Canteens and restaurants want to cook stews, beans and stock faster than open pots allow. We need a large stovetop pressure cooker for them, made by a pressed-metal cookware factory that we already buy from.

1. Capacity: at least 28 litres to the brim. Cooks fill it to two thirds.
2. Heat: gas rings. The cooker must stand steady when hot and under pressure.
3. Pressure: it holds 45 to 60 kPa above atmosphere by itself, with nobody adjusting it.
4. Relief: if the normal steam outlets block, a separate relief must be fully open by 120 kPa and must not blow at a cook standing in front.
5. Last resort: if every outlet is blocked, steam must still escape before anything breaks or the lid is thrown.
6. Opening: the lid must not come off while there is pressure under it.
7. Handling: one cook closes or opens it by hand in under 20 seconds. Tightening is clockwise, because staff change often.
8. Size: no more than 550 mm wide and 550 mm high, closed, to fit the storage shelves.
9. Weight: no more than 12 kg empty. Two people must be able to carry it filled.
10. Cleaning: the steam outlets are opened and rinsed every day without tools.
11. Touch: whatever the cook grips in normal use must stay bearable to a bare hand.
12. Volume and cost: 20,000 a year, at a factory cost of about 70 euros.
13. Maker: the factory has no welding shop, and assembly is bench work by semi-skilled staff.

## Design

**What 28 litres and a 550 mm shelf allow**

The lid and its clamp need about 137 mm above the brim. A 300 mm pot holding 28 litres is about 420 mm deep, so it ends up over 550 mm high. A 400 mm pot fits, but a seal circle of 360 mm puts 5.4 kN on the lid at 53 kPa. I take a pot 360 mm across and 346 mm high. It holds 32 litres to the brim, 21 of them below the two-thirds line.

The wall is drawn in to a neck, with the brim turned out flat. The gasket seals on a 320 mm circle, and the lid force is 0.053 MPa × π × 160² = 4.3 kN. A straight wall sealed at its own diameter would give about 5.4 kN. The neck also keeps the 344 mm lid inside the line of the wall, so whatever holds it down can rise close beside it.

**Aluminium or stainless for the pot**

The base decides the thickness. As a clamped plate of 152 mm radius, 4 mm of aluminium sees 0.75 × 0.053 × 152² / 16 = 57 MPa. Stainless at 2 mm sees 230 MPa, more than its yield strength of about 205 MPa, and already weighs 7.7 kg against 5.3 kg. That takes the cooker past 12 kg, and it would still need a bonded heat-spreading base, which the cost aim doesn't allow. The pot is aluminium 3003, 4 mm thick. Its base is hollowed by 6 mm, so that it can bulge and still stand on its edge.

**One clamp for the whole lid**

Six screw clamps would carry under 1 kN each, but six knobs can't be worked in 20 seconds. A twist-lock lid turns on its squeezed gasket: 2 kN × 0.3 friction × 0.16 m is 96 N m, too much for a cook.

I use one arched bar across the lid. Its ends sit under two hook brackets, and a central screw pushes bar and lid apart. The brackets are 5 mm S355 steel. At twice working pressure each takes 4.25 kN, 14.5 mm from the middle of its upright back: 61.6 N m / 275 mm³ = 224 MPa. Each has a stop wall on one side and a turned-down catch on the other. One pressing serves both sides, which saves a set of dies. Without welding, three 8 mm aluminium rivets hold each bracket, at 28 MPa in shear under the same load.

**A bar that yields to pressure, but doesn't bend for good**

The bar is a channel of 5 mm steel, 56 mm wide and 33 mm deep in the middle. At 8.5 kN the moment is 4.25 kN × 185 mm = 786 N m. The section through the centre hole has a modulus of about 2,180 mm³, which gives 361 MPa. Structural steel yields at 355 MPa, so the bar is C45, hardened and tempered to about 900 MPa.

A much deeper bar in mild steel would also carry the load, but it would be stiff. I want the spring. The clamp starts with 2 kN and a gasket squeezed by 1.5 mm, and I estimate that it gives 0.20 mm per kN. The lid therefore leaves its gasket at 2 + 1.5 / 0.20 = 9.5 kN, or about 118 kPa. At that load the bar has 403 MPa and the brackets' backs 250 MPa, both under yield. Steam then escapes under the skirt and through a window in the side of the lid, next to a hook.

**Three turns of the knob**

The knob drives a brass sleeve nut on a fixed M14 × 2 stud. The stud's thread is left-handed, so turning clockwise raises nut and bar. With friction of 0.1 in thread and washer, 2 kN takes about 4.5 N m. The thread's lead angle is 2.9 degrees, so it doesn't run back.

Three turns back lower the bar by 6 mm against the lid. The recovery of gasket and clamp takes about 2 mm of that, and the rest drops the bar below the 2.5 mm catches. While steam holds the lid up, it holds the bar up behind them too. A forged plate under the stud has a boss that stands in the bar's channel, so bar and lid turn together and the bar can't strike the fittings on the lid.

**Holding 53 kPa, and the second way out**

A spring regulator would need setting; a weight doesn't. A 68 g weight on a 4 mm bore lifts at 0.67 N / 12.6 mm² = 53 kPa. A 6 mm bore would need 153 g. There are two, so that one blocked pipe leaves another, and each pipe draws through a silicone cap with seven 3 mm holes, which pulls off its nut by hand.

The relief is a spring-loaded cone on a 6 mm bore. The spring gives 2.25 N, and the stem and ball add 0.15 N, so it opens at 2.4 N / 28.3 mm² = 85 kPa and is fully lifted at about 101 kPa. Its two blow holes point left and right, and two flats on its spigot keep them from turning.

**Carrying 32 kg**

Two thirds full, the cooker weighs 21.3 + 10.4 = 31.7 kg, or 311 N. I nearly double that for a jerk and size each handle for 300 N. The handles are phenolic, pushed over the legs of a stainless support that shares the bracket's rivets. A guard bar keeps fingers off the rivet heads.

**How the pieces are made at 20,000 a year**

- Pot and lid are drawn in dies, which this volume pays for. The pot's neck is rolled in afterwards, with its top edge annealed first. The lid's skirt is drawn straight and its lower band rolled in last, to hold the gasket.
- Bar, brackets and supports are pressed from strip. The bar's inner corners have a 7.5 mm radius, because C45 needs one and a half thicknesses.
- Stud, needles, valve stem and cap nut are cold headed. The sleeve nut, the pipes, the strainer nuts, the weights and the relief's body and bonnet are turned.
- Handles, knob, weight caps and ball are moulded in phenolic with draft. The gasket is moulded as one ring, the strainer caps are moulded and their side holes punched, and the flat seals are cut from sheet.

Rivets, screws, the 20 × 28 × 2 mm thrust ring and the weights' snap rings are bought to standard.

**Putting it together**

Brackets and supports are riveted to the polished pot, with the rivets put in from inside and closed on the steel. Handles follow. On the lid go plate, stud, seal and cap nut, then the pipes and the finished safety valve with their nuts and strainer caps. Sleeve nut, washer, bar and knob form one group that runs onto the stud. Gasket and weights come last.

**Check against the brief**

- Capacity: met, 32 litres.
- Standing steady: missed above about 187 kPa, below that to be tested. I estimate a bulge of 1.7 mm at working pressure, 2.7 mm at 85 kPa and 1.7 × 140 / 53 = 4.5 mm at 140 kPa. A 3 mm hollow would be used up at about 95 kPa, before the relief is fully lifted, so it is 6 mm deep, which leaves room for error in that estimate. Only a forced knob with every outlet blocked takes the pressure past 6 × 53 / 1.7 = 187 kPa, which the plug described below must prevent. By the plate sum above, though, the base sees 57 × 140 / 53 = 151 MPa at 140 kPa, and 3003-H14 yields at about 145 MPa even when cold. It may take a set there, so its thickness has to be worked out again, for hot metal, before release.
- Working pressure: the weights lift at 53 kPa. Whether it stays below 60 kPa on a large burner is to be tested.
- Relief: fully lifted at about 101 kPa and aimed left and right. The two flats let it be fitted either way round, and the hooks take the lid back to front, so blow holes and a window that pointed backwards could end up facing the cook. The blow holes lie about 3 mm above the rim of the hollow that the relief sits in, so that their steam leaves sideways, and the window is 20 degrees from the middle of a hook. Whether the relief passes enough steam on a large burner is to be tested.
- Last resort: to be tested at normal tightening, where the lid should lift at about 120 kPa, or 140 kPa once heat tightens the clamp. Missed if the knob is forced to 10 N m: the lid then lifts only at an estimated 200 to 220 kPa, where base and brackets would take a set. A rubber plug in the lid, under the bar, must blow out between 120 and 140 kPa, however tight the knob. The width of its lip, the hardness of its rubber and a way for its steam to leave sideways from under the bar have to be worked out, and tested hot. The model below doesn't have this plug yet, nor the knob's lock in the next point, and both hold up its release.
- Lid under pressure: the catches hold the bar, to be tested. Missed for the knob: nothing stops a cook from loosening it too early, and steam then leaves round the skirt. A pin raised by steam must lock the knob while there is pressure. How it reaches a knob that turns and rises has to be worked out, and whether food jams it is to be tested.
- Closing time: to be tested; three turns and a 25 degree swing. The knob tightens clockwise: met.
- Size: met, 488 mm wide and 483 mm high.
- Weight: met, 10.4 kg. Carrying: met by calculation at 300 N a handle, with 57 MPa in the support, which yields at about 205 MPa, and 8 MPa in the grip, where phenolic bears about 70 MPa in bending.
- Cleaning: met for the daily rinse. Weights and strainer caps pull off, and the relief's bonnet and ball unscrew by hand. Food packed inside a strainer that was also the nut would need a spanner, so the strainer is a separate cap. A smooth bonnet would give wet fingers little grip, so it has a knurl. How firmly the caps hold is to be tested.
- Touch: to be tested. All grips used in cooking and carrying are phenolic; the relief's bonnet is bare steel, to be unscrewed only once it is cold. With arms 14 mm thick the handle screws' heads would be bare metal at their sides, and in a knob 40.5 mm high the screw's head would lie only 1.8 mm deep. The arms are 19 mm thick and the knob is 44 mm high, which sinks the heads by about 5 mm, in holes too narrow for a fingertip to reach them.
- Maker: met for welding, as there is none. Whether semi-skilled staff set the rivets steam-tight is to be tested.
- Cost: not costed; the factory has to price pieces and assembly against the 70 euros before release. The aluminium pot, the single bracket pressing and one nut for all three fittings serve it.

Two more points stay open. Stress at the edge of the bar's hole is estimated at about 600 MPa at twice working pressure, so at 600 × 140 / 106 = 792 MPa at 140 kPa. The temper must keep the yield strength above the higher figure, and the bar's fatigue life at the hole has to be calculated before release. The lid's rim has an inner radius of only 3 mm in 5 mm sheet, so it needs care in the second draw: a trial must show that it doesn't crack, or the radius must grow.

design.py (build123d, millimetres) builds the pieces and their assembly, and ends with product, the parts list, where each made piece names the folder of its shop programs. Its other words: bodies: what moves as one, the first standing still; joins: how the copies of a body hold; joints: a tree, each at 0 in the pose drawn; after: joints that move first; holds_by: the pair that keeps a setting, or hand, or load; flexible: thin and springy; stops: copies that meet at the end of a range; couples: gears, screws, belts and cables; springs: their two ends; order: each copy with the way it comes from, and how far; show: about six seconds of the product at work; comes_out: pulls right out; yearly: how many are made in a year; spec: the ratings, loads, sizes and flows of such a product; turn: leaves its place by turning. Part 1 of 2:

FILE: design.py
import math

from build123d import *


# Pot
POT_R, POT_H, BASE_FILLET = 180, 346, 26
POT_T = 4
DISH, DISH_RADII, DISH_FILLET = 6, (45, 140), 300  # the base is hollow, so that it still stands on its edge under pressure
STEP, STEP_Z, STEP_H, STEP_FILLET = 1.5, 255.5, 5, 16
SHOULDER_Z, SHOULDER_FILLET = 317, 16
NECK_R, NECK_Z, NECK_FILLET, BRIM_R, BRIM_FILLET = 153, 333, 5, 162.5, 4  # the gasket seals on top of the flat brim
HANDLE_Z = 302
RIVET_D, RIVET_L, RIVET_HEAD_D, RIVET_HEAD_H = 8, 22, 14, 4.8  # DIN 660
RIVET_DROP, RIVET_ANGLES, POT_HOLE, RIVET_HOLE = 7, (-6, 0, 6), 8.1, 8.2  # the row lies that far below the handle's middle

# Bracket, from the pot's axis at the height of the handles
BRACKET_T, BRACKET_W, STOP_X = 5, 66, 178.6
FOOT_Z, KNEE_Z, BACK_Z, HOOK_Z, BACK_R = -22, 17, 54, 84, 202
KNEE_FILLET, BACK_FILLET, HOOK_FILLET, STOP_FILLET = 10, 60, 13, 10
CATCH_H, CATCH_ANGLE = 2.5, 40  # the lip's open edge is turned down, and shuts the bar in while steam holds the lid up

# Handle, from the middle of its round ends, and the support that it sits on
HANDLE_X, ARM_L, ARM_H, ARM_T, HANDLE_W, ARM_FILLET = 226, 39, 36, 19, 130, 2.5  # the arms are thick enough to sink the screws' heads
GRIP_X, GRIP_W, GRIP_H, GUARD_X, GUARD_T, GUARD_H = 8, 15, 24, -27, 5, 30
SUPPORT_T, SUPPORT_H, SUPPORT_W, SUPPORT_BEND = 4, 26, 110, 5
TAB_Z, TAB_W = -19.5, 64  # the support's back is deeper at the rivets
LEG_PAST, LEG_TAPER, SLOT_PLAY, SLOT_ROOM = 7, 1, 0.5, 0.8  # play in height, and room on a leg's inner side
SCREW_D, SCREW_L, SCREW_HOLE, SCREW_SINK_D, SCREW_SINK = 4, 6, 4.5, 9.5, 2
DRAFT = 1.5

# Lid, from the top of its rim; the skirt's lower band is rolled in, which holds the gasket and centres the lid on the brim
LID_Z, LID_R, RIM_R, RIM_FILLET = 357.5, 172, 155.5, 8
SKIRT_R, SKIRT_H, ROLL_Z, ROLL_FILLETS = 169, 23, (-11, -15), (7, 3)
CROWN_Z, CROWN_R, DOME_R, KNUCKLE_X, KNUCKLE_R = 35.5, 15, 400, 113, 60
LID_T, VALLEY_R, VALLEY_FILLET, LEAD_W, LEAD_H = 5, 148, 5, 4, 6
WINDOW_L, WINDOW_H, WINDOW_Z, WINDOW_ANGLE = 30, 5, -8, 20  # next to a hook; steam that gets behind the gasket leaves here
SEAT_R, SEAT_SLOPE, SEAT_FILLET, SEAT_PLAY = 12.5, 45, 6, 0.2
VALVE_AT, VENTS_AT = (0, -127), [(-67, 74), (67, 74)]

# Gasket, from its back: a round cord with a heel that lies behind the skirt's step
GASKET_R, CORD_D, HEEL_H, HEEL_FILLET, GASKET_SPRING = 160, 8, 5.5, 2.5, 0.5

# Centre plate, from the lid's crown; its boss stands in the bar's channel, so that bar and lid turn as one
PLATE_D, PLATE_T, PLATE_FILLET, FORGE_DRAFT = 82, 5, 1.5, 3
BOSS_L, BOSS_W, BOSS_H, BOSS_CORNER = 61, 43.5, 19, 4

# Stud, from the underside of its collar; its neck is keyed in plate and lid, and its upper thread is left-handed
STUD_D, STUD_PITCH, STUD_L, STUD_THREAD = 14, 2, 35, 27
COLLAR_D, COLLAR_H, KEY_AF, KEY_L, KEY_PLAY = 25, 5, 13, 23.5, 0.4
TAIL_D, TAIL_PITCH, TAIL_L, TAIL_THREAD = 12, 1.75, 41, 15.5

# Flat seals, free and squeezed; the cap nut's rim and each fitting's collar land on the lid at that height
SEAL_T, SEAL_SET, STUD_SEAL_D, STUD_SEAL_HOLE, VALVE_SEAL_D = 2, 1.6, 22, 15, 18

# Cap nut, from its face on the lid
CAP_NUT_AF, CAP_NUT_L, CAP_NUT_D, CAP_NUT_FLANGE, RECESS_D = 19, 28, 28, 6, 23.5
RUNOUT_D, RUNOUT_Z, CAP_NUT_DRILL, CAP_NUT_THREAD, CAP_NUT_BORE = 13, 3, 10.2, 20, 23

# Clamp bar, from the middle of its top: a tempered spring, which lets the lid rise and vent if all three valves are blocked
BAR_Z, BAR_R, BAR_W, BAR_H, BAR_END_H = 438, 189.5, 56, 33, 15
BAR_FILLET = 12.5  # C45 bends at an inner radius of one and a half thicknesses
ARCH_R, ARCH_FLAT, EDGE_X, EDGE_FILLETS = 290, 17, (66, 154), (130, 30)  # the lower edge stands a few millimetres above the lid, so that the bar can drop
BAR_T, BAR_HOLE = 5, 20.4

# Sleeve nut, from its underside, and thrust washer; the left-hand thread and the washer are greased
SLEEVE_D, SLEEVE_L, FLANGE_D, FLANGE_H, HEX_AF, HEX_L = 19.9, 46, 28, 8, 17, 12
SLEEVE_THREAD, SLEEVE_BORE, MOUTH_D, MOUTH_L, THRUST_HOLE, THRUST_T = 33, 36, 14.5, 4, 20.1, 2

# Knob, from the foot of its stem
KNOB_D, KNOB_H, KNOB_UNDER, KNOB_WIDEST, KNOB_TAPER, KNOB_STEM_D, KNOB_GAP = 78, 44, 20.5, 35, 7, 28.5, 1
LOBES, FLUTE_R, FLUTE_DEPTH, LOBE_FILLET, KNOB_CROWN, KNOB_FILLET = 8, 13, 2.5, 2.5, 4.5, 3
KNOB_POCKET_D, KNOB_POCKET_R, KNOB_POCKET_H, SOCKET_PLAY = 14.5, 24, 14, 0.3
KNOB_SCREW_D, KNOB_SCREW_L, KNOB_FLOOR, KNOB_SINK_D = 5, 16, 5, 11

# Spigot of the three fittings, and their strainer nut and cap, both from the nut's face on the lid; the safety valve's spigot has two flats that key it in the lid
SPIGOT_D, FINE_PITCH, SPIGOT_L, SPIGOT_THREAD, SPIGOT_AF, SEAL_STOP_D, FITTING_AF = 10, 1, 17, 13, 8.5, 12, 17
NUT_L, NUT_HEX_H, NUT_THREAD, NUT_NECK_D, NUT_GROOVE_D, NUT_GROOVE_W = 14, 8, 12, 15, 13, 2
STRAINER_CAP_D, STRAINER_END, STRAINER_FLOOR, STRAINER_D, STRAINER_Z, STRAINER_ANGLES = 19, 21, 2.5, 3, 16.25, (30, 90, 150)

# Vent pipe, from the underside of its hexagon
PIPE_D, PIPE_L, PIPE_HEX_H, VENT_BORE, PIPE_HEAD_D, PIPE_HEAD_L, PIPE_TIP_D, PIPE_RAMP = 8, 17.5, 5, 4, 9.6, 5.5, 8.2, 15

# Regulator, from the underside of its weight: 68 g on the vent bore lift at 53 kPa
WEIGHT_D, WEIGHT_SKIRT, WEIGHT_TOP_D, WEIGHT_H = 30, 7, 18, 22
WEIGHT_BORE, WEIGHT_DEPTH, WEIGHT_SEAT, OUTLET_D, OUTLET_Z, OUTLET_ANGLES = 10, 15, 11, 4, 12.5, (45, 135)
CLIP_D, CLIP_WIRE, CLIP_GAP, CLIP_Z, CLIP_GROOVE_D, CLIP_GROOVE_W = 10, 0.8, 3, 1.5, 11.4, 1
NEEDLE_D, NEEDLE_ANGLE, NEEDLE_TIP_D, NEEDLE_HEAD_D, NEEDLE_HEAD_H, NEEDLE_SUNK = 6, 30, 2.8, 10, 4, 3
CAP_D, CAP_FOOT_D, CAP_H, CAP_FILLET = 26, 18, 12, 3

# Safety valve, from the underside of its body; it opens at 85 kPa, and bonnet and ball unscrew by hand for washing
VALVE_D, BODY_H, VALVE_H, RING_Z, RING_W, RING_DEPTH, BALL_D, BALL_FLAT = 19, 16.5, 36.5, 27, 1, 0.5, 19, 8
VALVE_BORE, VALVE_SEAT, CHAMBER_D, BLOW_D, BLOW_Z, BLOW_ANGLES = 6, 9.5, 10.2, 4.5, 12, (0, 180)  # the blow holes clear the rim of the lid's hollow
BONNET_THREAD_D, STUB_Z, BONNET_THREAD, RELIEF_W, RELIEF_D, ROOF_T, ROOF_HOLE = 14, 30, 15, 2, 12.6, 3.5, 6.3
KNURLS, KNURL_R, KNURL_DEPTH = 30, 0.6, 0.4  # the bonnet's grooves, for wet fingers
CONE_D, CONE_TIP_D, CONE_TOP, STEM_STOP_D, STEM_D, STEM_LIFT = 9, 4, 4.5, 7.5, 6, 2.5
STEM_THREAD_D, STEM_PITCH, STEM_TIP_L, BALL_GAP, BALL_THREAD, BALL_BORE = 5, 0.8, 11, 1, 12.5, 14
SPRING_D, SPRING_WIRE, SPRING_COILS, SPRING_FREE = 9, 0.6, 10, 31

DRILL_POINT = 140
UP, DOWN = (Align.CENTER, Align.CENTER, Align.MIN), (Align.CENTER, Align.CENTER, Align.MAX)


def tan(degrees):
    return math.tan(math.radians(degrees))


def sag(radius, x):
    return radius - math.sqrt(radius**2 - x**2)


def dome_z(r):
    """Height of the lid's dome at radius r."""
    if r <= KNUCKLE_X:
        return CROWN_Z + sag(DOME_R, CROWN_R) - sag(DOME_R, r)
    start = KNUCKLE_X * KNUCKLE_R / DOME_R
    return dome_z(KNUCKLE_X) + sag(KNUCKLE_R, start) - sag(KNUCKLE_R, start + r - KNUCKLE_X)


def seat_z(at):
    """Height of a valve seat, which runs out level with the dome on its lower side."""
    return round(dome_z(math.hypot(*at) + SEAT_R), 1)


def blank_d(d, pitch):
    """Diameter on which a thread is rolled."""
    return round(d - 0.65 * pitch, 2)


def point_h(d):
    """Height of a drill's point."""
    return d / 2 / tan(DRILL_POINT / 2)


def near(builder, *places):
    return [builder.vertices().sort_by_distance(place)[0] for place in places]


LIP_Z = HANDLE_Z + HOOK_Z - BRACKET_T
BAR_RISE = BAR_Z - LIP_Z
SUPPORT_R = POT_R + BRACKET_T
RIVET_GRIP = POT_T + BRACKET_T + SUPPORT_T + 0.1  # the inner head bridges the wall's curve
STUD_Z = LID_Z + CROWN_Z + BOSS_H
SLEEVE_Z = BAR_Z - BAR_T - THRUST_T - FLANGE_H
KNOB_Z = BAR_Z + KNOB_GAP
SOCKET_H = SLEEVE_Z + SLEEVE_L - KNOB_Z
NEEDLE_SEAT = WEIGHT_SEAT - WEIGHT_H
ROOF_Z = VALVE_H - ROOF_T
STEM_SHOULDER = VALVE_H + BALL_GAP - VALVE_SEAT
SPRING_L = ROOF_Z - VALVE_SEAT - CONE_TOP


def pot_wall(top):
    """Corners of the drawn cup's outside, up to that height, and their radii."""
    base = [(0, DISH), (DISH_RADII[0], DISH), (DISH_RADII[1], 0), (POT_R - STEP, 0)]
    return [*base, (POT_R - STEP, STEP_Z), (POT_R, STEP_Z + STEP_H), (POT_R, top)], [DISH_FILLET, DISH_FILLET, BASE_FILLET, STEP_FILLET, STEP_FILLET]


def rivet_planes(radius, z=0, sides=(0,)):
    """At each rivet a plane whose normal points away from the pot's axis; z is the handle's height."""
    return [Plane(Rot(0, 0, side + a) * Pos(radius, 0, z - RIVET_DROP) * Rot(0, 90, 0)) for side in sides for a in RIVET_ANGLES]


def pot_outline():
    """The pot's outside, from the middle of its base to the edge of its brim."""
    corners, radii = pot_wall(SHOULDER_Z)
    with BuildLine() as outline:
        FilletPolyline(*corners, (NECK_R, NECK_Z), (NECK_R, POT_H - POT_T), (BRIM_R, POT_H - POT_T), radius=[*radii, SHOULDER_FILLET, NECK_FILLET, BRIM_FILLET])
    return outline.wire()


def make_pot():
    with BuildPart() as pot:
        with BuildSketch(Plane.XZ):
            with BuildLine():
                add(pot_outline())
                offset(amount=POT_T, side=Side.LEFT)
            make_face()
        revolve()
        with Locations(*rivet_planes(POT_R, HANDLE_Z, (0, 180))):
            Cylinder(POT_HOLE / 2, 4 * POT_T, mode=Mode.SUBTRACT)
    return pot.part


def bracket_form(inset):
    """What lies inside the bracket's outer face (inset 0) or its inner face."""
    inner, low = POT_R - 30, FOOT_Z - 20
    with BuildPart() as form:
        with BuildSketch(Plane.XZ.rotated((0, 0, -20))):
            with BuildLine():
                FilletPolyline((inner, low), (SUPPORT_R, low), (SUPPORT_R, KNEE_Z), (BACK_R, BACK_Z), (BACK_R, HOOK_Z), (inner, HOOK_Z),
                               radius=[0, 0, KNEE_FILLET, BACK_FILLET, HOOK_FILLET, 0], close=True)
            make_face()
            if inset:
                offset(amount=-inset)
        revolve(revolution_arc=40)
        split(bisect_by=Plane.XZ.offset(inset - BRACKET_W / 2))
        stop = form.faces().filter_by(Plane.XZ).sort_by(Axis.Y)[-1]
        fillet([e for e in stop.edges() if e.center().X > inner + 2 * BRACKET_T and e.center().Z > low + 2 * BRACKET_T], STOP_FILLET - inset)
        bend = CATCH_H / tan(CATCH_ANGLE) - BRACKET_T * tan(CATCH_ANGLE / 2) - BRACKET_W / 2
        catch = Plane(Pos(0, bend, HOOK_Z) * Rot(CATCH_ANGLE, 0, 0))
        split(bisect_by=catch.offset(-inset), keep=Keep.BOTTOM)
        fillet(form.faces().filter_by(catch).edges().sort_by(Axis.Z)[-1], STOP_FILLET - inset)
    return form.part


def make_bracket():
    """A hook with a lip over the bar's end, a stop wall on one side and a catch on the other."""
    with BuildPart() as bracket:
        add(bracket_form(0))
        add(bracket_form(BRACKET_T), mode=Mode.SUBTRACT)
        with BuildSketch(Plane.XY.offset(FOOT_Z)):
            with Locations((POT_R, 1)):
                Rectangle(POT_R, BRACKET_W + 2)
            Circle(POT_R, mode=Mode.SUBTRACT)
            Rectangle(STOP_X, BRACKET_W, align=Align.MIN, mode=Mode.SUBTRACT)
        extrude(amount=2 * HOOK_Z, mode=Mode.INTERSECT)
        with Locations(*rivet_planes(POT_R)):
            Cylinder(RIVET_HOLE / 2, 4 * BRACKET_T, mode=Mode.SUBTRACT)
    return bracket.part


def support_plan(inset):
    """Plan of what lies inside the support's outer face (inset 0) or its inner face."""
    with BuildSketch() as plan:
        with Locations((HANDLE_X, 0)):
            Rectangle(HANDLE_X - POT_R + 100, SUPPORT_W - 2 * inset)
        Circle(SUPPORT_R + inset, mode=Mode.SUBTRACT)
        fillet(plan.vertices().group_by(Axis.X)[0], SUPPORT_BEND + SUPPORT_T - inset)
    return plan.sketch


def leg_half(x):
    """Half the height of a support's leg at x from the screw; it tapers with the slot that it fits."""
    return SUPPORT_H / 2 - (x + ARM_L) * tan(LEG_TAPER)


def make_handle_support():
    root, tip, half = SUPPORT_R + SUPPORT_T + 1, HANDLE_X + LEG_PAST, SUPPORT_H / 2
    with BuildPart() as support:
        with BuildSketch():
            add(support_plan(0))
            add(support_plan(SUPPORT_T), mode=Mode.SUBTRACT)
        extrude(amount=SUPPORT_H, both=True)
        with BuildSketch(Plane.XZ) as side:
            Polygon((0, TAB_Z), (root, TAB_Z), (root, -half), (tip, -leg_half(LEG_PAST)), (tip, leg_half(LEG_PAST)), (root, half), (0, half), align=None)
            fillet(side.vertices().group_by(Axis.X)[-1], SUPPORT_T)
        extrude(amount=SUPPORT_W, both=True, mode=Mode.INTERSECT)
        with BuildSketch(Plane.YZ):
            with Locations((0, -half)):
                Rectangle(2 * SUPPORT_W, 2 * SUPPORT_H, align=(Align.CENTER, Align.MIN))
            Trapezoid(TAB_W - 2 * TAB_Z, -TAB_Z, 45, rotation=180, align=(Align.CENTER, Align.MIN))
        extrude(amount=tip, mode=Mode.INTERSECT)
        with Locations(*rivet_planes(SUPPORT_R)):
            Cylinder(RIVET_HOLE / 2, 4 * SUPPORT_T, mode=Mode.SUBTRACT)
        with Locations(Plane.XZ), Locations((HANDLE_X, 0)):
            Hole(SCREW_D / 2)
    return support.part


def handle_slots():
    """The two slots for the support's legs; each screw draws its leg against the outer wall."""
    end, mouth = LEG_PAST + SLOT_ROOM, -ARM_L - 1
    with BuildPart() as slots:
        with BuildSketch(Plane.YZ.offset(end)):
            with Locations((SUPPORT_W / 2, 0)):
                Rectangle(SUPPORT_T + SLOT_ROOM, 2 * leg_half(end) + SLOT_PLAY, align=(Align.MAX, Align.CENTER))
        extrude(amount=mouth - end, taper=-LEG_TAPER)
        mirror(about=Plane.XZ)
    return slots.part


def handle_sink():
    """The hole and recess for a screw, at +y."""
    floor = SUPPORT_W / 2 + SCREW_SINK
    with BuildPart() as sink:
        with Locations(Plane.ZX.offset(floor)):
            Cylinder(SCREW_HOLE / 2, SCREW_SINK + 1, align=DOWN)
            Cone(SCREW_SINK_D / 2, SCREW_SINK_D / 2 + 0.2, HANDLE_W / 2 - floor + 1, align=UP)
    return sink.part


def handle_body():
    with BuildPart() as body:
        with BuildSketch():
            with Locations((-ARM_L, (HANDLE_W - ARM_T) / 2)):
                Rectangle(ARM_L + ARM_H, ARM_T, align=(Align.MIN, Align.CENTER))
        extrude(amount=ARM_H, both=True, taper=DRAFT)
        with BuildSketch(Plane.XZ):
            SlotCenterPoint((-ARM_L, 0), (0, 0), ARM_H)
        extrude(amount=-HANDLE_W, mode=Mode.INTERSECT)
        fillet([e for e in body.edges() if e.center().X > 2 - ARM_L and abs(e.center().Z) > 1], ARM_FILLET)
        mirror(about=Plane.XZ)
        with BuildSketch(Plane.XZ):
            with Locations((GRIP_X, 0)):
                Ellipse(GRIP_W / 2, GRIP_H / 2)
        extrude(amount=(HANDLE_W - ARM_T) / 2, both=True)
        with BuildSketch():  # the guard closes the loop and keeps the fingers off the hot rivets
            with Locations((GUARD_X, 0)):
                Rectangle(GUARD_T, HANDLE_W - ARM_T)
        extrude(amount=GUARD_H / 2, both=True, taper=DRAFT)
    return body.part


def make_handle():
    with BuildPart() as handle:
        add(handle_body())
        add([handle_slots(), handle_sink(), Rot(180, 0, 0) * handle_sink()], mode=Mode.SUBTRACT)
    return handle.part


def lid_section(inset, rolled):
    """What lies under the lid's outer face (inset 0), or under a face that much further in, with the skirt rolled in or still straight."""
    valley, low = (VALLEY_R, dome_z(VALLEY_R)), -2 * SKIRT_H
    skirt = [(LID_R, ROLL_Z[0]), (SKIRT_R, ROLL_Z[1]), (SKIRT_R, low)] if rolled else [(LID_R, low)]
    with BuildSketch() as section:
        with BuildLine():
            Line((-LID_R, CROWN_Z), (CROWN_R, CROWN_Z))
            dome = RadiusArc((CROWN_R, CROWN_Z), (KNUCKLE_X, dome_z(KNUCKLE_X)), DOME_R)
            RadiusArc(dome @ 1, valley, KNUCKLE_R)
            Polyline(valley, (RIM_R, 0), (LID_R, 0), *skirt, (-LID_R, low), (-LID_R, CROWN_Z))
        make_face()
        for corner, radius in [(valley, VALLEY_FILLET), ((RIM_R, 0), RIM_FILLET), ((LID_R, 0), RIM_FILLET), *zip(skirt[:-1], ROLL_FILLETS)]:
            fillet(near(section, corner), radius)
        if inset:
            offset(amount=-inset, kind=Kind.TANGENT)
        split(bisect_by=Plane.YZ)
    return section.sketch


def lid_form(inset, rolled=True):
    """That section turned about the axis, with a level seat pressed in for each valve."""
    r, depth = SEAT_R + inset * tan(SEAT_SLOPE / 2), 40
    with BuildPart() as punch:
        Cone(r, r + depth / tan(SEAT_SLOPE), depth, align=UP)
        fillet(punch.edges().sort_by(Axis.Z)[0], SEAT_FILLET + inset)
    with BuildPart() as form:
        with BuildSketch(Plane.XZ.rotated((0, 0, -30))):
            add(lid_section(inset, rolled))
        revolve()
        for x, y in (VALVE_AT, *VENTS_AT):
            add(Pos(x, y, seat_z((x, y)) - inset) * Rot(0, 0, math.degrees(math.atan2(y, x)) + 90) * punch.part, mode=Mode.SUBTRACT)
            fillet(form.edges(Select.NEW), SEAT_FILLET + LID_T - inset)
    return form.part

def lid_shell(skirt_h, rolled=True):
    """The lid with its holes and window, trimmed that far below the top of its rim."""
    with BuildPart() as shell:
        add(lid_form(0, rolled))
        split(bisect_by=Plane.XY.offset(-skirt_h))
        add(lid_form(LID_T, rolled), mode=Mode.SUBTRACT)
        with BuildSketch():
            with Locations(VALVE_AT):
                Circle((SPIGOT_D + SEAT_PLAY) / 2)
                Rectangle(SPIGOT_AF + SEAT_PLAY, 2 * SPIGOT_D, mode=Mode.INTERSECT)
            with Locations(*VENTS_AT):
                Circle((SPIGOT_D + SEAT_PLAY) / 2)
            RegularPolygon((KEY_AF + KEY_PLAY) / 2, 6, major_radius=False)
        extrude(amount=2 * CROWN_Z, both=True, mode=Mode.SUBTRACT)
        with BuildSketch(Plane.XZ.rotated((0, 0, WINDOW_ANGLE - 90)).offset(-LID_R)):
            with Locations((0, WINDOW_Z)):
                SlotOverall(WINDOW_L, WINDOW_H)
        extrude(amount=RIM_FILLET + 1, mode=Mode.SUBTRACT)
    return shell.part


def make_lid():
    with BuildPart() as lid:
        add(lid_shell(SKIRT_H))
        with Locations((0, 0, -SKIRT_H)):  # the lead-in for the brim
            Cone(SKIRT_R - LID_T + LEAD_W, SKIRT_R - LID_T - LEAD_W, 2 * LEAD_H, align=UP, mode=Mode.SUBTRACT)
    return lid.part


def make_gasket():
    with BuildPart() as gasket:  # at its free size; the closed lid flattens the cord by a fifth
        with BuildSketch(Plane.XZ) as section:
            with Locations((GASKET_R, 0)):
                Rectangle(LID_R - LID_T + GASKET_SPRING - GASKET_R, HEEL_H, align=(Align.MIN, Align.MAX))
                fillet(section.vertices().group_by(Axis.X)[-1], HEEL_FILLET)
                Circle(CORD_D / 2, align=(Align.CENTER, Align.MAX))
        revolve()
    return gasket.part

def plate_forging():
    """A disc that fits the lid's crown, with the boss on it."""
    r, centre = PLATE_D / 2, sag(DOME_R, CROWN_R)
    foot, top = (r, centre - sag(DOME_R, r)), (r - PLATE_T * tan(2 * FORGE_DRAFT), PLATE_T + centre - sag(DOME_R, r))
    with BuildPart() as plate:
        with BuildSketch(Plane.XZ) as section:
            with BuildLine():
                Polyline((CROWN_R, 0), (0, 0), (0, PLATE_T), (CROWN_R, PLATE_T))
                RadiusArc((CROWN_R, 0), foot, DOME_R)
                RadiusArc((CROWN_R, PLATE_T), top, DOME_R)
                Line(foot, top)
            make_face()
            fillet(near(section, top), PLATE_FILLET)
        revolve()
        with BuildSketch(Plane.XY.offset(BOSS_H)):
            RectangleRounded(BOSS_L, BOSS_W, BOSS_CORNER)
        extrude(amount=PLATE_T / 2 - BOSS_H, taper=-FORGE_DRAFT)
        fillet(plate.edges(Select.NEW) + plate.edges().group_by(Axis.Z)[-1], PLATE_FILLET)
    return plate.part


def make_centre_plate():
    with BuildPart() as plate:
        add(plate_forging())
        with BuildSketch():
            RegularPolygon((KEY_AF + KEY_PLAY) / 2, 6, major_radius=False)
        extrude(amount=BOSS_H, mode=Mode.SUBTRACT)
    return plate.part


def make_stud():
    with BuildPart() as stud:
        Cylinder(COLLAR_D / 2, COLLAR_H, align=UP)
        fillet(stud.edges().filter_by(GeomType.CIRCLE), 1)
        Cylinder(blank_d(STUD_D, STUD_PITCH) / 2, STUD_L, align=UP)
        Cylinder(blank_d(TAIL_D, TAIL_PITCH) / 2, TAIL_L, align=DOWN)
        with Locations((0, 0, STUD_L)):
            Cylinder(STUD_D / 2, STUD_THREAD, align=DOWN)
        with Locations((0, 0, -TAIL_L)):
            Cylinder(TAIL_D / 2, TAIL_THREAD, align=UP)
        with BuildSketch():
            RegularPolygon(KEY_AF / 2, 6, major_radius=False)
        extrude(amount=-KEY_L)
        ends = stud.edges().group_by(Axis.Z)
        chamfer(ends[0] + ends[-1], 1.2)
    return stud.part


def ring(outer, inner, height):
    with BuildPart() as washer:
        Cylinder(outer / 2, height, align=UP)
        Hole(inner / 2)
    return washer.part


def make_stud_seal():
    return ring(STUD_SEAL_D, STUD_SEAL_HOLE, SEAL_T)


def make_valve_seal():
    return ring(VALVE_SEAL_D, SEAL_STOP_D, SEAL_T)


def bar_form(inset):
    """What lies inside the bar's outer face (inset 0) or its inner face."""
    heel = math.sqrt(ARCH_R**2 - (ARCH_R - BAR_RISE - sag(ARCH_R, ARCH_FLAT)) ** 2)
    end, low = BAR_R + 25, -BAR_RISE - BAR_END_H - 25
    with BuildPart() as form:
        with BuildSketch(Plane.XZ) as side:
            with BuildLine():
                RadiusArc((ARCH_FLAT, 0), (heel, -BAR_RISE), ARCH_R)
                Polyline((heel, -BAR_RISE), (end, -BAR_RISE), (end, low), (0, low))
                mirror(about=Plane.YZ)
                Line((-ARCH_FLAT, 0), (ARCH_FLAT, 0))
            make_face()
            fillet(near(side, (ARCH_FLAT, 0), (-ARCH_FLAT, 0)), 4 * BAR_FILLET)
            fillet(near(side, (heel, -BAR_RISE), (-heel, -BAR_RISE)), BAR_FILLET)
            if inset:
                offset(amount=-inset)
        extrude(amount=BAR_W / 2 - inset, both=True)
        fillet([e for e in form.edges().filter_by(Plane.XZ) if e.center().Z > -BAR_RISE - BAR_END_H], BAR_FILLET - inset)
    return form.part


def make_clamp_bar():
    """An arched channel, deepest in the middle, with flat ends."""
    low = -BAR_RISE - BAR_END_H
    with BuildPart() as bar:
        with BuildSketch(Plane.XZ):
            with BuildLine():
                FilletPolyline((0, -BAR_H), (EDGE_X[0], -BAR_H), (EDGE_X[1], low), (BACK_R, low), (BACK_R, BAR_T), (0, BAR_T), radius=[*EDGE_FILLETS, 0, 0])
                mirror(about=Plane.YZ)
            make_face()
        extrude(amount=BAR_W, both=True)
        Cylinder(BAR_R, BAR_R, mode=Mode.INTERSECT)
        add(bar_form(0), mode=Mode.INTERSECT)
        add(bar_form(BAR_T), mode=Mode.SUBTRACT)
        Hole(BAR_HOLE / 2)
    return bar.part


def drilled(d, depth):
    """A blind hole with its drill's point, from z = 0 upward."""
    with BuildPart() as hole:
        with BuildSketch(Plane.XZ):
            Polygon((0, 0), (d / 2, 0), (d / 2, depth), (0, depth + point_h(d)), align=None)
        revolve()
    return hole.part


def cap_nut_outline():
    """From the end of the bore: the room for the thread's run-out, the seal's recess, the flange, and the hexagon's corners."""
    bore, flange, corner = CAP_NUT_DRILL / 2, CAP_NUT_D / 2, CAP_NUT_AF / math.sqrt(3)
    return [(0, CAP_NUT_BORE + point_h(CAP_NUT_DRILL)), (bore, CAP_NUT_BORE), (bore, RUNOUT_Z), (RUNOUT_D / 2, RUNOUT_Z), (RUNOUT_D / 2, SEAL_SET), (RECESS_D / 2, SEAL_SET), (RECESS_D / 2, 0),
            (flange, 0), (flange, CAP_NUT_FLANGE - 1), (flange - 1, CAP_NUT_FLANGE), (corner + 0.1, CAP_NUT_FLANGE), (corner + 0.1, CAP_NUT_L - 1), (CAP_NUT_AF / 2 - 0.3, CAP_NUT_L), (0, CAP_NUT_L)]


def make_cap_nut():
    """A closed flange nut: no steam passes along its thread, and its rim clamps the lid round the seal."""
    with BuildPart() as nut:
        with BuildSketch():
            RegularPolygon(CAP_NUT_AF / 2, 6, major_radius=False)
        extrude(amount=CAP_NUT_L)
        Cylinder(CAP_NUT_D / 2, CAP_NUT_FLANGE, align=UP)
        with BuildSketch(Plane.XZ):
            Polygon(*cap_nut_outline(), align=None)
        revolve(mode=Mode.INTERSECT)
        Cylinder(TAIL_D / 2, CAP_NUT_THREAD, align=UP, mode=Mode.SUBTRACT)
    return nut.part


def make_sleeve_nut():
    with BuildPart() as nut:
        Cylinder(FLANGE_D / 2, FLANGE_H, align=UP)
        chamfer(nut.edges().filter_by(GeomType.CIRCLE), 0.5)
        Cylinder(SLEEVE_D / 2, SLEEVE_L, align=UP)
        chamfer(nut.edges().sort_by(Axis.Z)[-1], 1)
        with BuildSketch(Plane.XY.offset(SLEEVE_L)):
            Circle(SLEEVE_D)
            RegularPolygon(HEX_AF / 2, 6, major_radius=False, mode=Mode.SUBTRACT)
        extrude(amount=-HEX_L, mode=Mode.SUBTRACT)
        add(drilled(STUD_D - STUD_PITCH, SLEEVE_BORE), mode=Mode.SUBTRACT)
        Cylinder(STUD_D / 2, SLEEVE_THREAD, align=UP, mode=Mode.SUBTRACT)
        add(drilled(MOUTH_D, MOUTH_L), mode=Mode.SUBTRACT)  # it passes the thread's run-out, so that the flange lands on the stud's collar
        Hole(KNOB_SCREW_D / 2)
    return nut.part


def knob_outside():
    edge, stem, rim = KNOB_D / 2, KNOB_STEM_D / 2, KNOB_H - KNOB_CROWN
    low, high = ((edge - abs(z - KNOB_WIDEST) * tan(KNOB_TAPER), z) for z in (KNOB_UNDER, rim))
    with BuildPart() as flute:
        with BuildSketch(Plane.XZ):
            Polygon((0, 0), (FLUTE_R + KNOB_WIDEST * tan(KNOB_TAPER), 0), (FLUTE_R, KNOB_WIDEST), (FLUTE_R + KNOB_WIDEST * tan(KNOB_TAPER), 2 * KNOB_WIDEST), (0, 2 * KNOB_WIDEST), align=None)
        revolve()
    with BuildPart() as knob:
        with BuildSketch(Plane.XZ) as section:
            with BuildLine():
                Line((0, KNOB_H), (KNOB_SINK_D, KNOB_H))
                TangentArc((KNOB_SINK_D, KNOB_H), high, tangent=(1, 0))
                Polyline(high, (edge, KNOB_WIDEST), low, (0, KNOB_UNDER), (0, KNOB_H))
            make_face()
            fillet(near(section, low, high), KNOB_FILLET)
        revolve()
        with PolarLocations(edge - FLUTE_DEPTH + FLUTE_R, LOBES, 180 / LOBES):
            add(flute.part, mode=Mode.SUBTRACT)
        fillet(knob.edges(Select.NEW), LOBE_FILLET)
        Cone(stem, stem + KNOB_UNDER * tan(2 * DRAFT), KNOB_UNDER, align=UP)
        with Locations((0, 0, KNOB_UNDER)), PolarLocations(KNOB_POCKET_R, LOBES):
            Cone(KNOB_POCKET_D / 2, KNOB_POCKET_D / 2 - KNOB_POCKET_H * tan(2 * DRAFT), KNOB_POCKET_H, align=UP, mode=Mode.SUBTRACT)
    return knob.part


def make_knob():
    hex_z, floor = SOCKET_H - HEX_L + 0.5, SOCKET_H + KNOB_FLOOR
    with BuildPart() as knob:
        add(knob_outside())
        Cone(SLEEVE_D / 2 + SOCKET_PLAY + hex_z * tan(1), SLEEVE_D / 2 + SOCKET_PLAY, hex_z, align=UP, mode=Mode.SUBTRACT)
        with BuildSketch(Plane.XY.offset(SOCKET_H)):
            RegularPolygon((HEX_AF + SOCKET_PLAY) / 2, 6, major_radius=False)
        extrude(amount=hex_z - SOCKET_H, taper=-0.6, mode=Mode.SUBTRACT)
        with Locations((0, 0, floor)):
            Cone(KNOB_SINK_D / 2, KNOB_SINK_D / 2 + 10 * tan(DRAFT), 10, align=UP, mode=Mode.SUBTRACT)
        Hole(KNOB_SCREW_D / 2 + 0.25)
    return knob.part


def spigot():
    """Outline of the threaded spigot under a fitting, and of the collar that limits the seal's squeeze."""
    r, stop = SPIGOT_D / 2, SEAL_STOP_D / 2
    return [(0, -SPIGOT_L), (r - 0.8, -SPIGOT_L), (r, 0.8 - SPIGOT_L), (r, -SEAL_SET), (stop, -SEAL_SET), (stop, 0)]


def pipe_outline():
    """Above the hexagon: the neck, and the head with a lead-in each way for the weight's clip."""
    neck, head, tip, foot = PIPE_D / 2, PIPE_HEAD_D / 2, PIPE_TIP_D / 2, PIPE_L - PIPE_HEAD_L
    return [(neck, PIPE_HEX_H), (neck, foot - (head - neck) / tan(PIPE_RAMP)), (head, foot), (head, PIPE_L - (head - tip) / tan(PIPE_RAMP)), (tip, PIPE_L), (0, PIPE_L)]


def make_vent_pipe():
    with BuildPart() as pipe:
        with BuildSketch():
            RegularPolygon(FITTING_AF / 2, 6, major_radius=False)
        extrude(amount=PIPE_HEX_H)
        with BuildSketch(Plane.XZ):
            Polygon(*spigot(), (SEAL_STOP_D / 2, PIPE_HEX_H), *pipe_outline(), align=None)
        revolve()
        Hole(VENT_BORE / 2)
    return pipe.part


def nut_outline():
    """The strainer nut's hexagon, chamfered at both ends, and its neck, with a groove for the cap's lip."""
    groove, neck, lip_end = NUT_GROOVE_D / 2, NUT_NECK_D / 2, NUT_HEX_H + NUT_GROOVE_W
    flat, corner = FITTING_AF / 2 - 0.3, FITTING_AF / math.sqrt(3) + 0.2
    return [(0, 0), (flat, 0), (corner, 1), (corner, NUT_HEX_H - 1), (flat, NUT_HEX_H), (groove, NUT_HEX_H), (groove, lip_end),
            (neck, lip_end), (neck, NUT_L - 1), (neck - 1, NUT_L), (0, NUT_L)]


def make_strainer_nut():
    """An open nut that holds a fitting in the lid and carries its strainer cap."""
    with BuildPart() as nut:
        with BuildSketch():
            RegularPolygon(FITTING_AF / 2, 6, major_radius=False)
        extrude(amount=NUT_L)
        with BuildSketch(Plane.XZ):
            Polygon(*nut_outline(), align=None)
        revolve(mode=Mode.INTERSECT)
        Hole((SPIGOT_D - FINE_PITCH) / 2)
        Cylinder(SPIGOT_D / 2, NUT_THREAD, align=UP, mode=Mode.SUBTRACT)
    return nut.part


def make_strainer_cap():
    """A soft cap that lets the steam in through seven small holes; its lip springs into the nut's groove."""
    groove, neck, r, hole = NUT_GROOVE_D / 2, NUT_NECK_D / 2, STRAINER_CAP_D / 2, STRAINER_D / 2
    lip_end, floor = NUT_HEX_H + NUT_GROOVE_W, STRAINER_END - STRAINER_FLOOR
    with BuildPart() as cap:
        with BuildSketch(Plane.XZ):
            Polygon((groove, NUT_HEX_H), (r, NUT_HEX_H), (r, STRAINER_END), (hole, STRAINER_END), (hole, floor), (neck, floor), (neck, lip_end), (groove, lip_end), align=None)
        revolve()
        with Locations(*[Pos(0, 0, STRAINER_Z) * Rot(0, 0, a) for a in STRAINER_ANGLES]):
            Cylinder(STRAINER_D / 2, 2 * FITTING_AF, rotation=(0, 90, 0), mode=Mode.SUBTRACT)
    return cap.part


def weight_outline():
    r, top = WEIGHT_D / 2, WEIGHT_TOP_D / 2
    return [(0, 0), (r - 0.5, 0), (r, 0.5), (r, WEIGHT_SKIRT - 1), (r - 1, WEIGHT_SKIRT), (top, WEIGHT_SKIRT), (top, WEIGHT_H - 0.5), (top - 0.5, WEIGHT_H), (0, WEIGHT_H)]


def make_weight():
    with BuildPart() as weight:
        with BuildSketch(Plane.XZ):
            Polygon(*weight_outline(), align=None)
        revolve()
        add(drilled(WEIGHT_BORE, WEIGHT_DEPTH), mode=Mode.SUBTRACT)
        Hole(NEEDLE_D / 2)
        with Locations((0, 0, CLIP_Z)):
            Cylinder(CLIP_GROOVE_D / 2, CLIP_GROOVE_W, align=UP, mode=Mode.SUBTRACT)
        with Locations(*[Pos(0, 0, OUTLET_Z) * Rot(0, 0, a) for a in OUTLET_ANGLES]):
            Cylinder(OUTLET_D / 2, WEIGHT_D, rotation=(0, 90, 0), mode=Mode.SUBTRACT)
    return weight.part


def needle_outline(shank):
    """From the underside of the cap; the cone is as wide as the vent bore where it seats."""
    def cone(d):
        return d / 2, NEEDLE_SEAT + (d - VENT_BORE) / 2 / tan(NEEDLE_ANGLE)

    head, neck, top = NEEDLE_HEAD_D / 2, blank_d(NEEDLE_D, 1) / 2, NEEDLE_SUNK + NEEDLE_HEAD_H
    return [(0, cone(NEEDLE_TIP_D)[1]), cone(NEEDLE_TIP_D), cone(shank), (shank / 2, 0), (neck, 0), (neck, NEEDLE_SUNK),
            (head - 0.3, NEEDLE_SUNK), (head, NEEDLE_SUNK + 0.3), (head, top - 0.3), (head - 0.3, top), (0, top)]


def make_needle():
    with BuildPart() as needle:
        with BuildSketch(Plane.XZ):
            Polygon(*needle_outline(NEEDLE_D), align=None)
        revolve()
    return needle.part


def cap_outside():
    with BuildPart() as cap:
        with BuildSketch(Plane.XZ) as section:
            Polygon((0, 0), (CAP_FOOT_D / 2, 0), (CAP_D / 2, CAP_H / 2), (CAP_D / 2 - 1, CAP_H), (0, CAP_H), align=None)
            fillet(near(section, (CAP_D / 2, CAP_H)), CAP_FILLET)
        revolve()
    return cap.part


def make_weight_cap():
    with BuildPart() as cap:
        add(cap_outside())
        add(make_needle(), mode=Mode.SUBTRACT)
    return cap.part


def valve_outline():
    """Above the spigot: the body, a thread relief, and the thread for the bonnet."""
    r, thread, top = VALVE_D / 2, BONNET_THREAD_D / 2, BODY_H + RELIEF_W
    return [(r - RING_DEPTH, 0), (r, RING_DEPTH), (r, BODY_H - RING_DEPTH), (r - RING_DEPTH, BODY_H), (RELIEF_D / 2, BODY_H), (RELIEF_D / 2, top),
            (thread, top), (thread, STUB_Z - 0.8), (thread - 0.8, STUB_Z), (0, STUB_Z)]


def make_valve_body():
    """The blow holes lie below the spring and point left and right, whichever way round the lid is."""
    with BuildPart() as body:
        with BuildSketch(Plane.XZ):
            Polygon(*spigot(), *valve_outline(), align=None)
        revolve()
        Hole(VALVE_BORE / 2)
        with Locations((0, 0, VALVE_SEAT)):
            Cylinder(CHAMBER_D / 2, STUB_Z, align=UP, mode=Mode.SUBTRACT)
        with Locations(*[Rot(0, 0, a) * Pos(VALVE_D / 2, 0, BLOW_Z) for a in BLOW_ANGLES]):
            Cylinder(BLOW_D / 2, VALVE_D - VALVE_BORE, rotation=(0, 90, 0), mode=Mode.SUBTRACT)
        with Locations((0, 0, -SEAL_SET)), PolarLocations((SPIGOT_AF + SPIGOT_D) / 2, 2):
            Box(SPIGOT_D, SPIGOT_D, SPIGOT_L, align=DOWN, mode=Mode.SUBTRACT)
    return body.part


def make_valve_bonnet():
    with BuildPart() as bonnet:
        with Locations((0, 0, BODY_H)):
            Cylinder(VALVE_D / 2, VALVE_H - BODY_H, align=UP)
            chamfer(bonnet.edges().filter_by(GeomType.CIRCLE), RING_DEPTH)
            Cylinder((BONNET_THREAD_D - FINE_PITCH) / 2, ROOF_Z - BODY_H, align=UP, mode=Mode.SUBTRACT)
            Cylinder(BONNET_THREAD_D / 2, BONNET_THREAD, align=UP, mode=Mode.SUBTRACT)
            Hole(ROOF_HOLE / 2)
        with BuildSketch(Plane.XZ):
            with Locations((VALVE_D / 2, RING_Z)):
                Rectangle(2 * RING_DEPTH, RING_W)
        revolve(mode=Mode.SUBTRACT)
        with PolarLocations(VALVE_D / 2 - KNURL_DEPTH + KNURL_R, KNURLS, 180 / KNURLS):
            Cylinder(KNURL_R, 3 * VALVE_H, mode=Mode.SUBTRACT)
    return bonnet.part


def stem_outline(tip):
    """From the seat: a 90 degree cone, the spring's collar, the lift stop, the guide, and the ball's thread."""
    low, wide, stop = (CONE_TIP_D - VALVE_BORE) / 2, (CONE_D - VALVE_BORE) / 2, ROOF_Z - VALVE_SEAT - STEM_LIFT
    neck, top = blank_d(STEM_THREAD_D, STEM_PITCH) / 2, STEM_SHOULDER + STEM_TIP_L
    return [(0, low), (CONE_TIP_D / 2, low), (CONE_D / 2, wide), (CONE_D / 2, CONE_TOP), (STEM_STOP_D / 2, CONE_TOP), (STEM_STOP_D / 2, stop), (STEM_D / 2, stop),
            (STEM_D / 2, STEM_SHOULDER), (neck, STEM_SHOULDER), (neck, STEM_SHOULDER + 1), (tip / 2, STEM_SHOULDER + 1), (tip / 2, top - 0.5 + (STEM_THREAD_D - tip) / 2),
            (STEM_THREAD_D / 2 - 0.5, top), (0, top)]


def make_valve_stem():
    with BuildPart() as stem:
        with BuildSketch(Plane.XZ):
            Polygon(*stem_outline(STEM_THREAD_D), align=None)
        revolve()
    return stem.part


def make_valve_spring():
    return ring(SPRING_D, SPRING_D - 2 * SPRING_WIRE, SPRING_L)


def ball_outside():
    with BuildPart() as ball:
        with Locations((0, 0, BALL_FLAT)):
            Sphere(BALL_D / 2)
        split(bisect_by=Plane.XY)
    return ball.part


def make_red_ball():
    with BuildPart() as ball:
        add(ball_outside())
        add(drilled(STEM_THREAD_D - STEM_PITCH, BALL_BORE), mode=Mode.SUBTRACT)
        Cylinder(STEM_THREAD_D / 2, BALL_THREAD, align=UP, mode=Mode.SUBTRACT)
    return ball.part


def make_rivet():
    with BuildPart() as rivet:
        with BuildSketch(Plane.XZ):
            with BuildLine():
                SagittaArc((-RIVET_HEAD_D / 2, 0), (RIVET_HEAD_D / 2, 0), RIVET_HEAD_H)
                Line((-RIVET_HEAD_D / 2, 0), (RIVET_HEAD_D / 2, 0))
            make_face()
            split(bisect_by=Plane.YZ)
        revolve()
        mirror(about=Plane.XY.offset(-RIVET_GRIP / 2))
        Cylinder(RIVET_D / 2, RIVET_GRIP, align=DOWN)  # setting swells the shank until it fills its holes steam-tight
    return rivet.part

def make_pan_screw(d, length, head_d, head_h):
    with BuildPart() as screw:
        Cylinder(head_d / 2, head_h, align=UP)
        fillet(screw.edges().sort_by(Axis.Z)[-1], 0.5 * head_h)
        Cylinder(d / 2, length, align=DOWN)
        with BuildSketch(Plane.XY.offset(head_h)):
            Rectangle(d, d / 5)
            Rectangle(d / 5, d)
        extrude(amount=-head_h / 2, mode=Mode.SUBTRACT)
    return screw.part


def make_weight_clip():
    """DIN 7993 B10."""
    gap = math.degrees(2 * math.asin(CLIP_GAP / CLIP_D))
    with BuildPart() as clip:
        Torus(CLIP_D / 2, CLIP_WIRE / 2, major_angle=360 - gap, rotation=(0, 0, gap / 2))
    return clip.part


# Places
SIDES, OVER = [Rot(0, 0, 0), Rot(0, 0, 180)], Rot(180, 0, 0)
FITTINGS = [(*at, LID_Z + seat_z(at) + SEAL_SET) for at in (*VENTS_AT, VALVE_AT)]
*PIPES, VALVE = FITTINGS
WEIGHTS = [(x, y, z + PIPE_L - WEIGHT_SEAT) for x, y, z in PIPES]
UNDER_LID = LID_Z + CROWN_Z - LID_T

if __name__ == "__main__":
    bracket, support, handle, rivet = make_bracket(), make_handle_support(), make_handle(), make_rivet()
    pipe, seal, strainer, sieve = make_vent_pipe(), make_valve_seal(), make_strainer_nut(), make_strainer_cap()
    weight, needle, cap, clip = make_weight(), make_needle(), make_weight_cap(), make_weight_clip()
    screw = make_pan_screw(SCREW_D, SCREW_L, 8, 3.1)
    assembly = Compound(children=[
        Location() * make_pot(),  # Pot-1
        *[side * Pos(0, 0, HANDLE_Z) * bracket for side in SIDES],  # Bracket
        *[side * Pos(0, 0, HANDLE_Z) * support for side in SIDES],  # Handle support
        *[plane.location * rivet for plane in rivet_planes(SUPPORT_R + SUPPORT_T, HANDLE_Z, (0, 180))],  # Rivet
        *[side * Pos(HANDLE_X, 0, HANDLE_Z) * handle for side in SIDES],  # Handle
        *[side * Pos(HANDLE_X, way * (SUPPORT_W / 2 + SCREW_SINK), HANDLE_Z) * Rot(-90 * way, 0, 0) * screw for side in SIDES for way in (1, -1)],  # Handle screw
        Pos(0, 0, LID_Z) * make_lid(),  # Lid-1
        Pos(0, 0, LID_Z - LID_T) * make_gasket(),  # Gasket-1
        Pos(0, 0, LID_Z + CROWN_Z) * make_centre_plate(),  # Centre plate-1
        Pos(0, 0, STUD_Z) * make_stud(),  # Stud-1
        Pos(0, 0, UNDER_LID - (SEAL_T + SEAL_SET) / 2) * make_stud_seal(),  # Stud seal-1
        Pos(0, 0, UNDER_LID) * OVER * make_cap_nut(),  # Cap nut-1
        Pos(0, 0, BAR_Z) * make_clamp_bar(),  # Clamp bar-1
        Pos(0, 0, SLEEVE_Z) * make_sleeve_nut(),  # Sleeve nut-1
        Pos(0, 0, SLEEVE_Z + FLANGE_H) * ring(FLANGE_D, THRUST_HOLE, THRUST_T),  # Thrust washer-1
        Pos(0, 0, KNOB_Z) * make_knob(),  # Knob-1
        Pos(0, 0, KNOB_Z + SOCKET_H + KNOB_FLOOR) * make_pan_screw(KNOB_SCREW_D, KNOB_SCREW_L, 9.5, 3.7),  # Knob screw-1
        *[Pos(x, y, z - (SEAL_T + SEAL_SET) / 2) * seal for x, y, z in FITTINGS],  # Valve seal
        *[Pos(x, y, z - SEAL_SET - LID_T) * OVER * strainer for x, y, z in FITTINGS],  # Strainer nut
        *[Pos(x, y, z - SEAL_SET - LID_T) * OVER * sieve for x, y, z in FITTINGS],  # Strainer cap
        *[Pos(at) * pipe for at in PIPES],  # Vent pipe
        *[Pos(at) * weight for at in WEIGHTS],  # Weight
        *[Pos(x, y, z + WEIGHT_H) * needle for x, y, z in WEIGHTS],  # Needle
        *[Pos(x, y, z + WEIGHT_H) * cap for x, y, z in WEIGHTS],  # Weight cap
        *[Pos(x, y, z + CLIP_Z + CLIP_WIRE / 2) * clip for x, y, z in WEIGHTS],  # Weight clip
        Pos(VALVE) * make_valve_body(),  # Valve body-1
        Pos(VALVE) * make_valve_bonnet(),  # Valve bonnet-1
        Pos(VALVE) * Pos(0, 0, VALVE_SEAT) * make_valve_stem(),  # Valve stem-1
        Pos(VALVE) * Pos(0, 0, VALVE_SEAT + CONE_TOP) * make_valve_spring(),  # Valve spring-1
        Pos(VALVE) * Pos(0, 0, VALVE_SEAT + STEM_SHOULDER) * make_red_ball(),  # Red ball-1
    ])


def made(name, material, finish, **more):
    return {name: {"folder": name.lower().replace(" ", "_"), "material": material, "finish": finish, **more}}


def thread(male, d, pitch, start, end, **more):
    return {"male": male, "d": d, "pitch": pitch, "from": [0, 0, start], "to": [0, 0, end], **more}


def put(*copies, way=(0, 0, 1), travel=60, **more):
    return {"put": list(copies), "from": list(way), "travel": travel, **more}


def raised(at, dz):
    return [at[0], at[1], at[2] + dz]


ALUMINIUM, STAINLESS, Z, BELOW = "aluminium 3003-H14", "stainless steel 304", [0, 0, 1], (0, 0, -1)
STEEL = "structural steel S355"  # the cold-forming grade S355MC, which bends at one thickness
SPIGOT = thread(True, SPIGOT_D, FINE_PITCH, -SPIGOT_L, SPIGOT_THREAD - SPIGOT_L)
BAR_DROP = SLEEVE_Z - STUD_Z - COLLAR_H  # until the sleeve nut lies on the stud's collar
LOOSE = 360 * BAR_DROP / STUD_PITCH  # anticlockwise: the gasket is free after one turn, and the next two drop the bar below the catches
SWING = 25  # the bar's ends are clear of the lips from 20 degrees
WEIGHT_LIFT = 2.8  # until the clip meets the pipe's head
WORKING_BAR, SAFETY_BAR = 0.53, 0.85
CLAMP_FORCE = 2000  # on the gasket, with 4.5 N m at the knob
LID_FORCE = round(2 * WORKING_BAR / 10 * math.pi * GASKET_R**2, -2)  # on the stud at twice the working pressure
LOCKED = [*[(f"Handle screw-{k}", f"Handle support-{(k + 1) // 2}") for k in (1, 2, 3, 4)], ("Knob screw-1", "Sleeve nut-1"), *[(f"Needle-{k}", f"Weight-{k}") for k in (1, 2)]]

product = {
    "name": "Clamp-bar pressure cooker, 32 litres",
    "yearly": 20000,
    "pieces": {
        **made("Pot", ALUMINIUM, "polished aluminium"),
        **made("Bracket", STEEL, "chrome"),
        **made("Handle support", STAINLESS, "stainless steel"),
        **made("Handle", "bakelite", "black plastic"),
        **made("Lid", ALUMINIUM, "polished aluminium"),
        **made("Gasket", "silicone", "white rubber"),
        **made("Centre plate", "aluminium 6061-T6", "polished aluminium"),
        **made("Stud", STAINLESS, "stainless steel", threads=[thread(True, STUD_D, STUD_PITCH, STUD_L - STUD_THREAD, STUD_L, hand="left"), thread(True, TAIL_D, TAIL_PITCH, -TAIL_L, TAIL_THREAD - TAIL_L)]),
        **made("Stud seal", "silicone", "white rubber"),
        **made("Cap nut", STAINLESS, "stainless steel", threads=[thread(False, TAIL_D, TAIL_PITCH, RUNOUT_Z, CAP_NUT_THREAD)]),
        **made("Clamp bar", "steel C45", "chrome"),
        **made("Sleeve nut", "brass C360", "brass", threads=[thread(False, STUD_D, STUD_PITCH, MOUTH_L, SLEEVE_THREAD, hand="left")]),
        **made("Knob", "bakelite", "black plastic"),
        **made("Valve seal", "silicone", "white rubber"),
        **made("Strainer nut", "aluminium 6061-T6", "aluminium", threads=[thread(False, SPIGOT_D, FINE_PITCH, 0, NUT_THREAD)]),
        **made("Strainer cap", "silicone", "white rubber"),
        **made("Vent pipe", "stainless steel 303", "stainless steel", threads=[SPIGOT]),
        **made("Weight", "stainless steel 303", "polished stainless steel", threads=[thread(False, NEEDLE_D, 1, WEIGHT_DEPTH + 1, WEIGHT_H)]),
        **made("Needle", STAINLESS, "stainless steel", threads=[thread(True, NEEDLE_D, 1, NEEDLE_SEAT + 2, 0)]),
        **made("Weight cap", "bakelite", "black plastic"),
        **made("Valve body", "stainless steel 303", "polished stainless steel", threads=[SPIGOT, thread(True, BONNET_THREAD_D, FINE_PITCH, BODY_H + RELIEF_W, STUB_Z)]),
        **made("Valve bonnet", "stainless steel 303", "polished stainless steel", threads=[thread(False, BONNET_THREAD_D, FINE_PITCH, BODY_H, BODY_H + BONNET_THREAD)]),
        **made("Valve stem", STAINLESS, "stainless steel", threads=[thread(True, STEM_THREAD_D, STEM_PITCH, STEM_SHOULDER + 1, STEM_SHOULDER + STEM_TIP_L)]),
        **made("Valve spring", STAINLESS, "stainless steel"),
        **made("Red ball", "bakelite", "#b3262a plastic", threads=[thread(False, STEM_THREAD_D, STEM_PITCH, 0, BALL_THREAD)]),
        "Rivet": {"bought": f"RIVET {RIVET_D}x{RIVET_GRIP:g}", "order_as": f"DIN 660 {RIVET_D} x {RIVET_L}", "material": "aluminium 5052-H32", "finish": "aluminium"},  # named and drawn as set, by its grip
        "Handle screw": {"bought": f"ISO7045 M{SCREW_D}x{SCREW_L}", "material": STAINLESS, "finish": "stainless steel"},
        "Knob screw": {"bought": f"ISO7045 M{KNOB_SCREW_D}x{KNOB_SCREW_L}", "material": STAINLESS, "finish": "stainless steel"},
        "Thrust washer": {"bought": "shim ring 20 x 28 x 2, stainless steel, DIN 988", "material": STAINLESS, "finish": "stainless steel", "grams": 4.7},
        # Its groove is deeper than the standard's, so that it can open over the pipe's head
        "Weight clip": {"bought": "round wire snap ring DIN 7993 B10, in a bore 10, wire 0.8, stainless", "material": "stainless spring steel 301", "finish": "stainless steel", "grams": 0.11, "flexible": True},
    },
    "bodies": {
        "pot": ["Pot-1"],
        "lid": ["Lid-1", "Gasket-1", "Centre plate-1", "Stud-1", "Stud seal-1", "Cap nut-1", "Vent pipe-1", "Vent pipe-2", "Valve body-1", "Valve bonnet-1", "Valve spring-1",
                *[f"{name}-{k}" for name in ("Valve seal", "Strainer nut", "Strainer cap") for k in (1, 2, 3)]],
        "bar": ["Clamp bar-1", "Thrust washer-1"],
        "knob": ["Sleeve nut-1", "Knob-1", "Knob screw-1"],
        **{f"weight {k}": [f"{name}-{k}" for name in ("Weight", "Needle", "Weight cap", "Weight clip")] for k in (1, 2)},
        "stem": ["Valve stem-1", "Red ball-1"],
    },
    "joins": [
        *[[f"Weight cap-{k}", f"Needle-{k}", "overmould"] for k in (1, 2)],
        ["Gasket-1", "Lid-1", "snap"],  # its heel springs behind the skirt's step, and is picked out by hand
        *[[f"Strainer cap-{k}", f"Strainer nut-{k}", "snap"] for k in (1, 2, 3)],  # pulled off by hand for washing
        *[[*pair, "glue"] for pair in LOCKED],  # screwed home with a threadlocker for 200 C
    ],
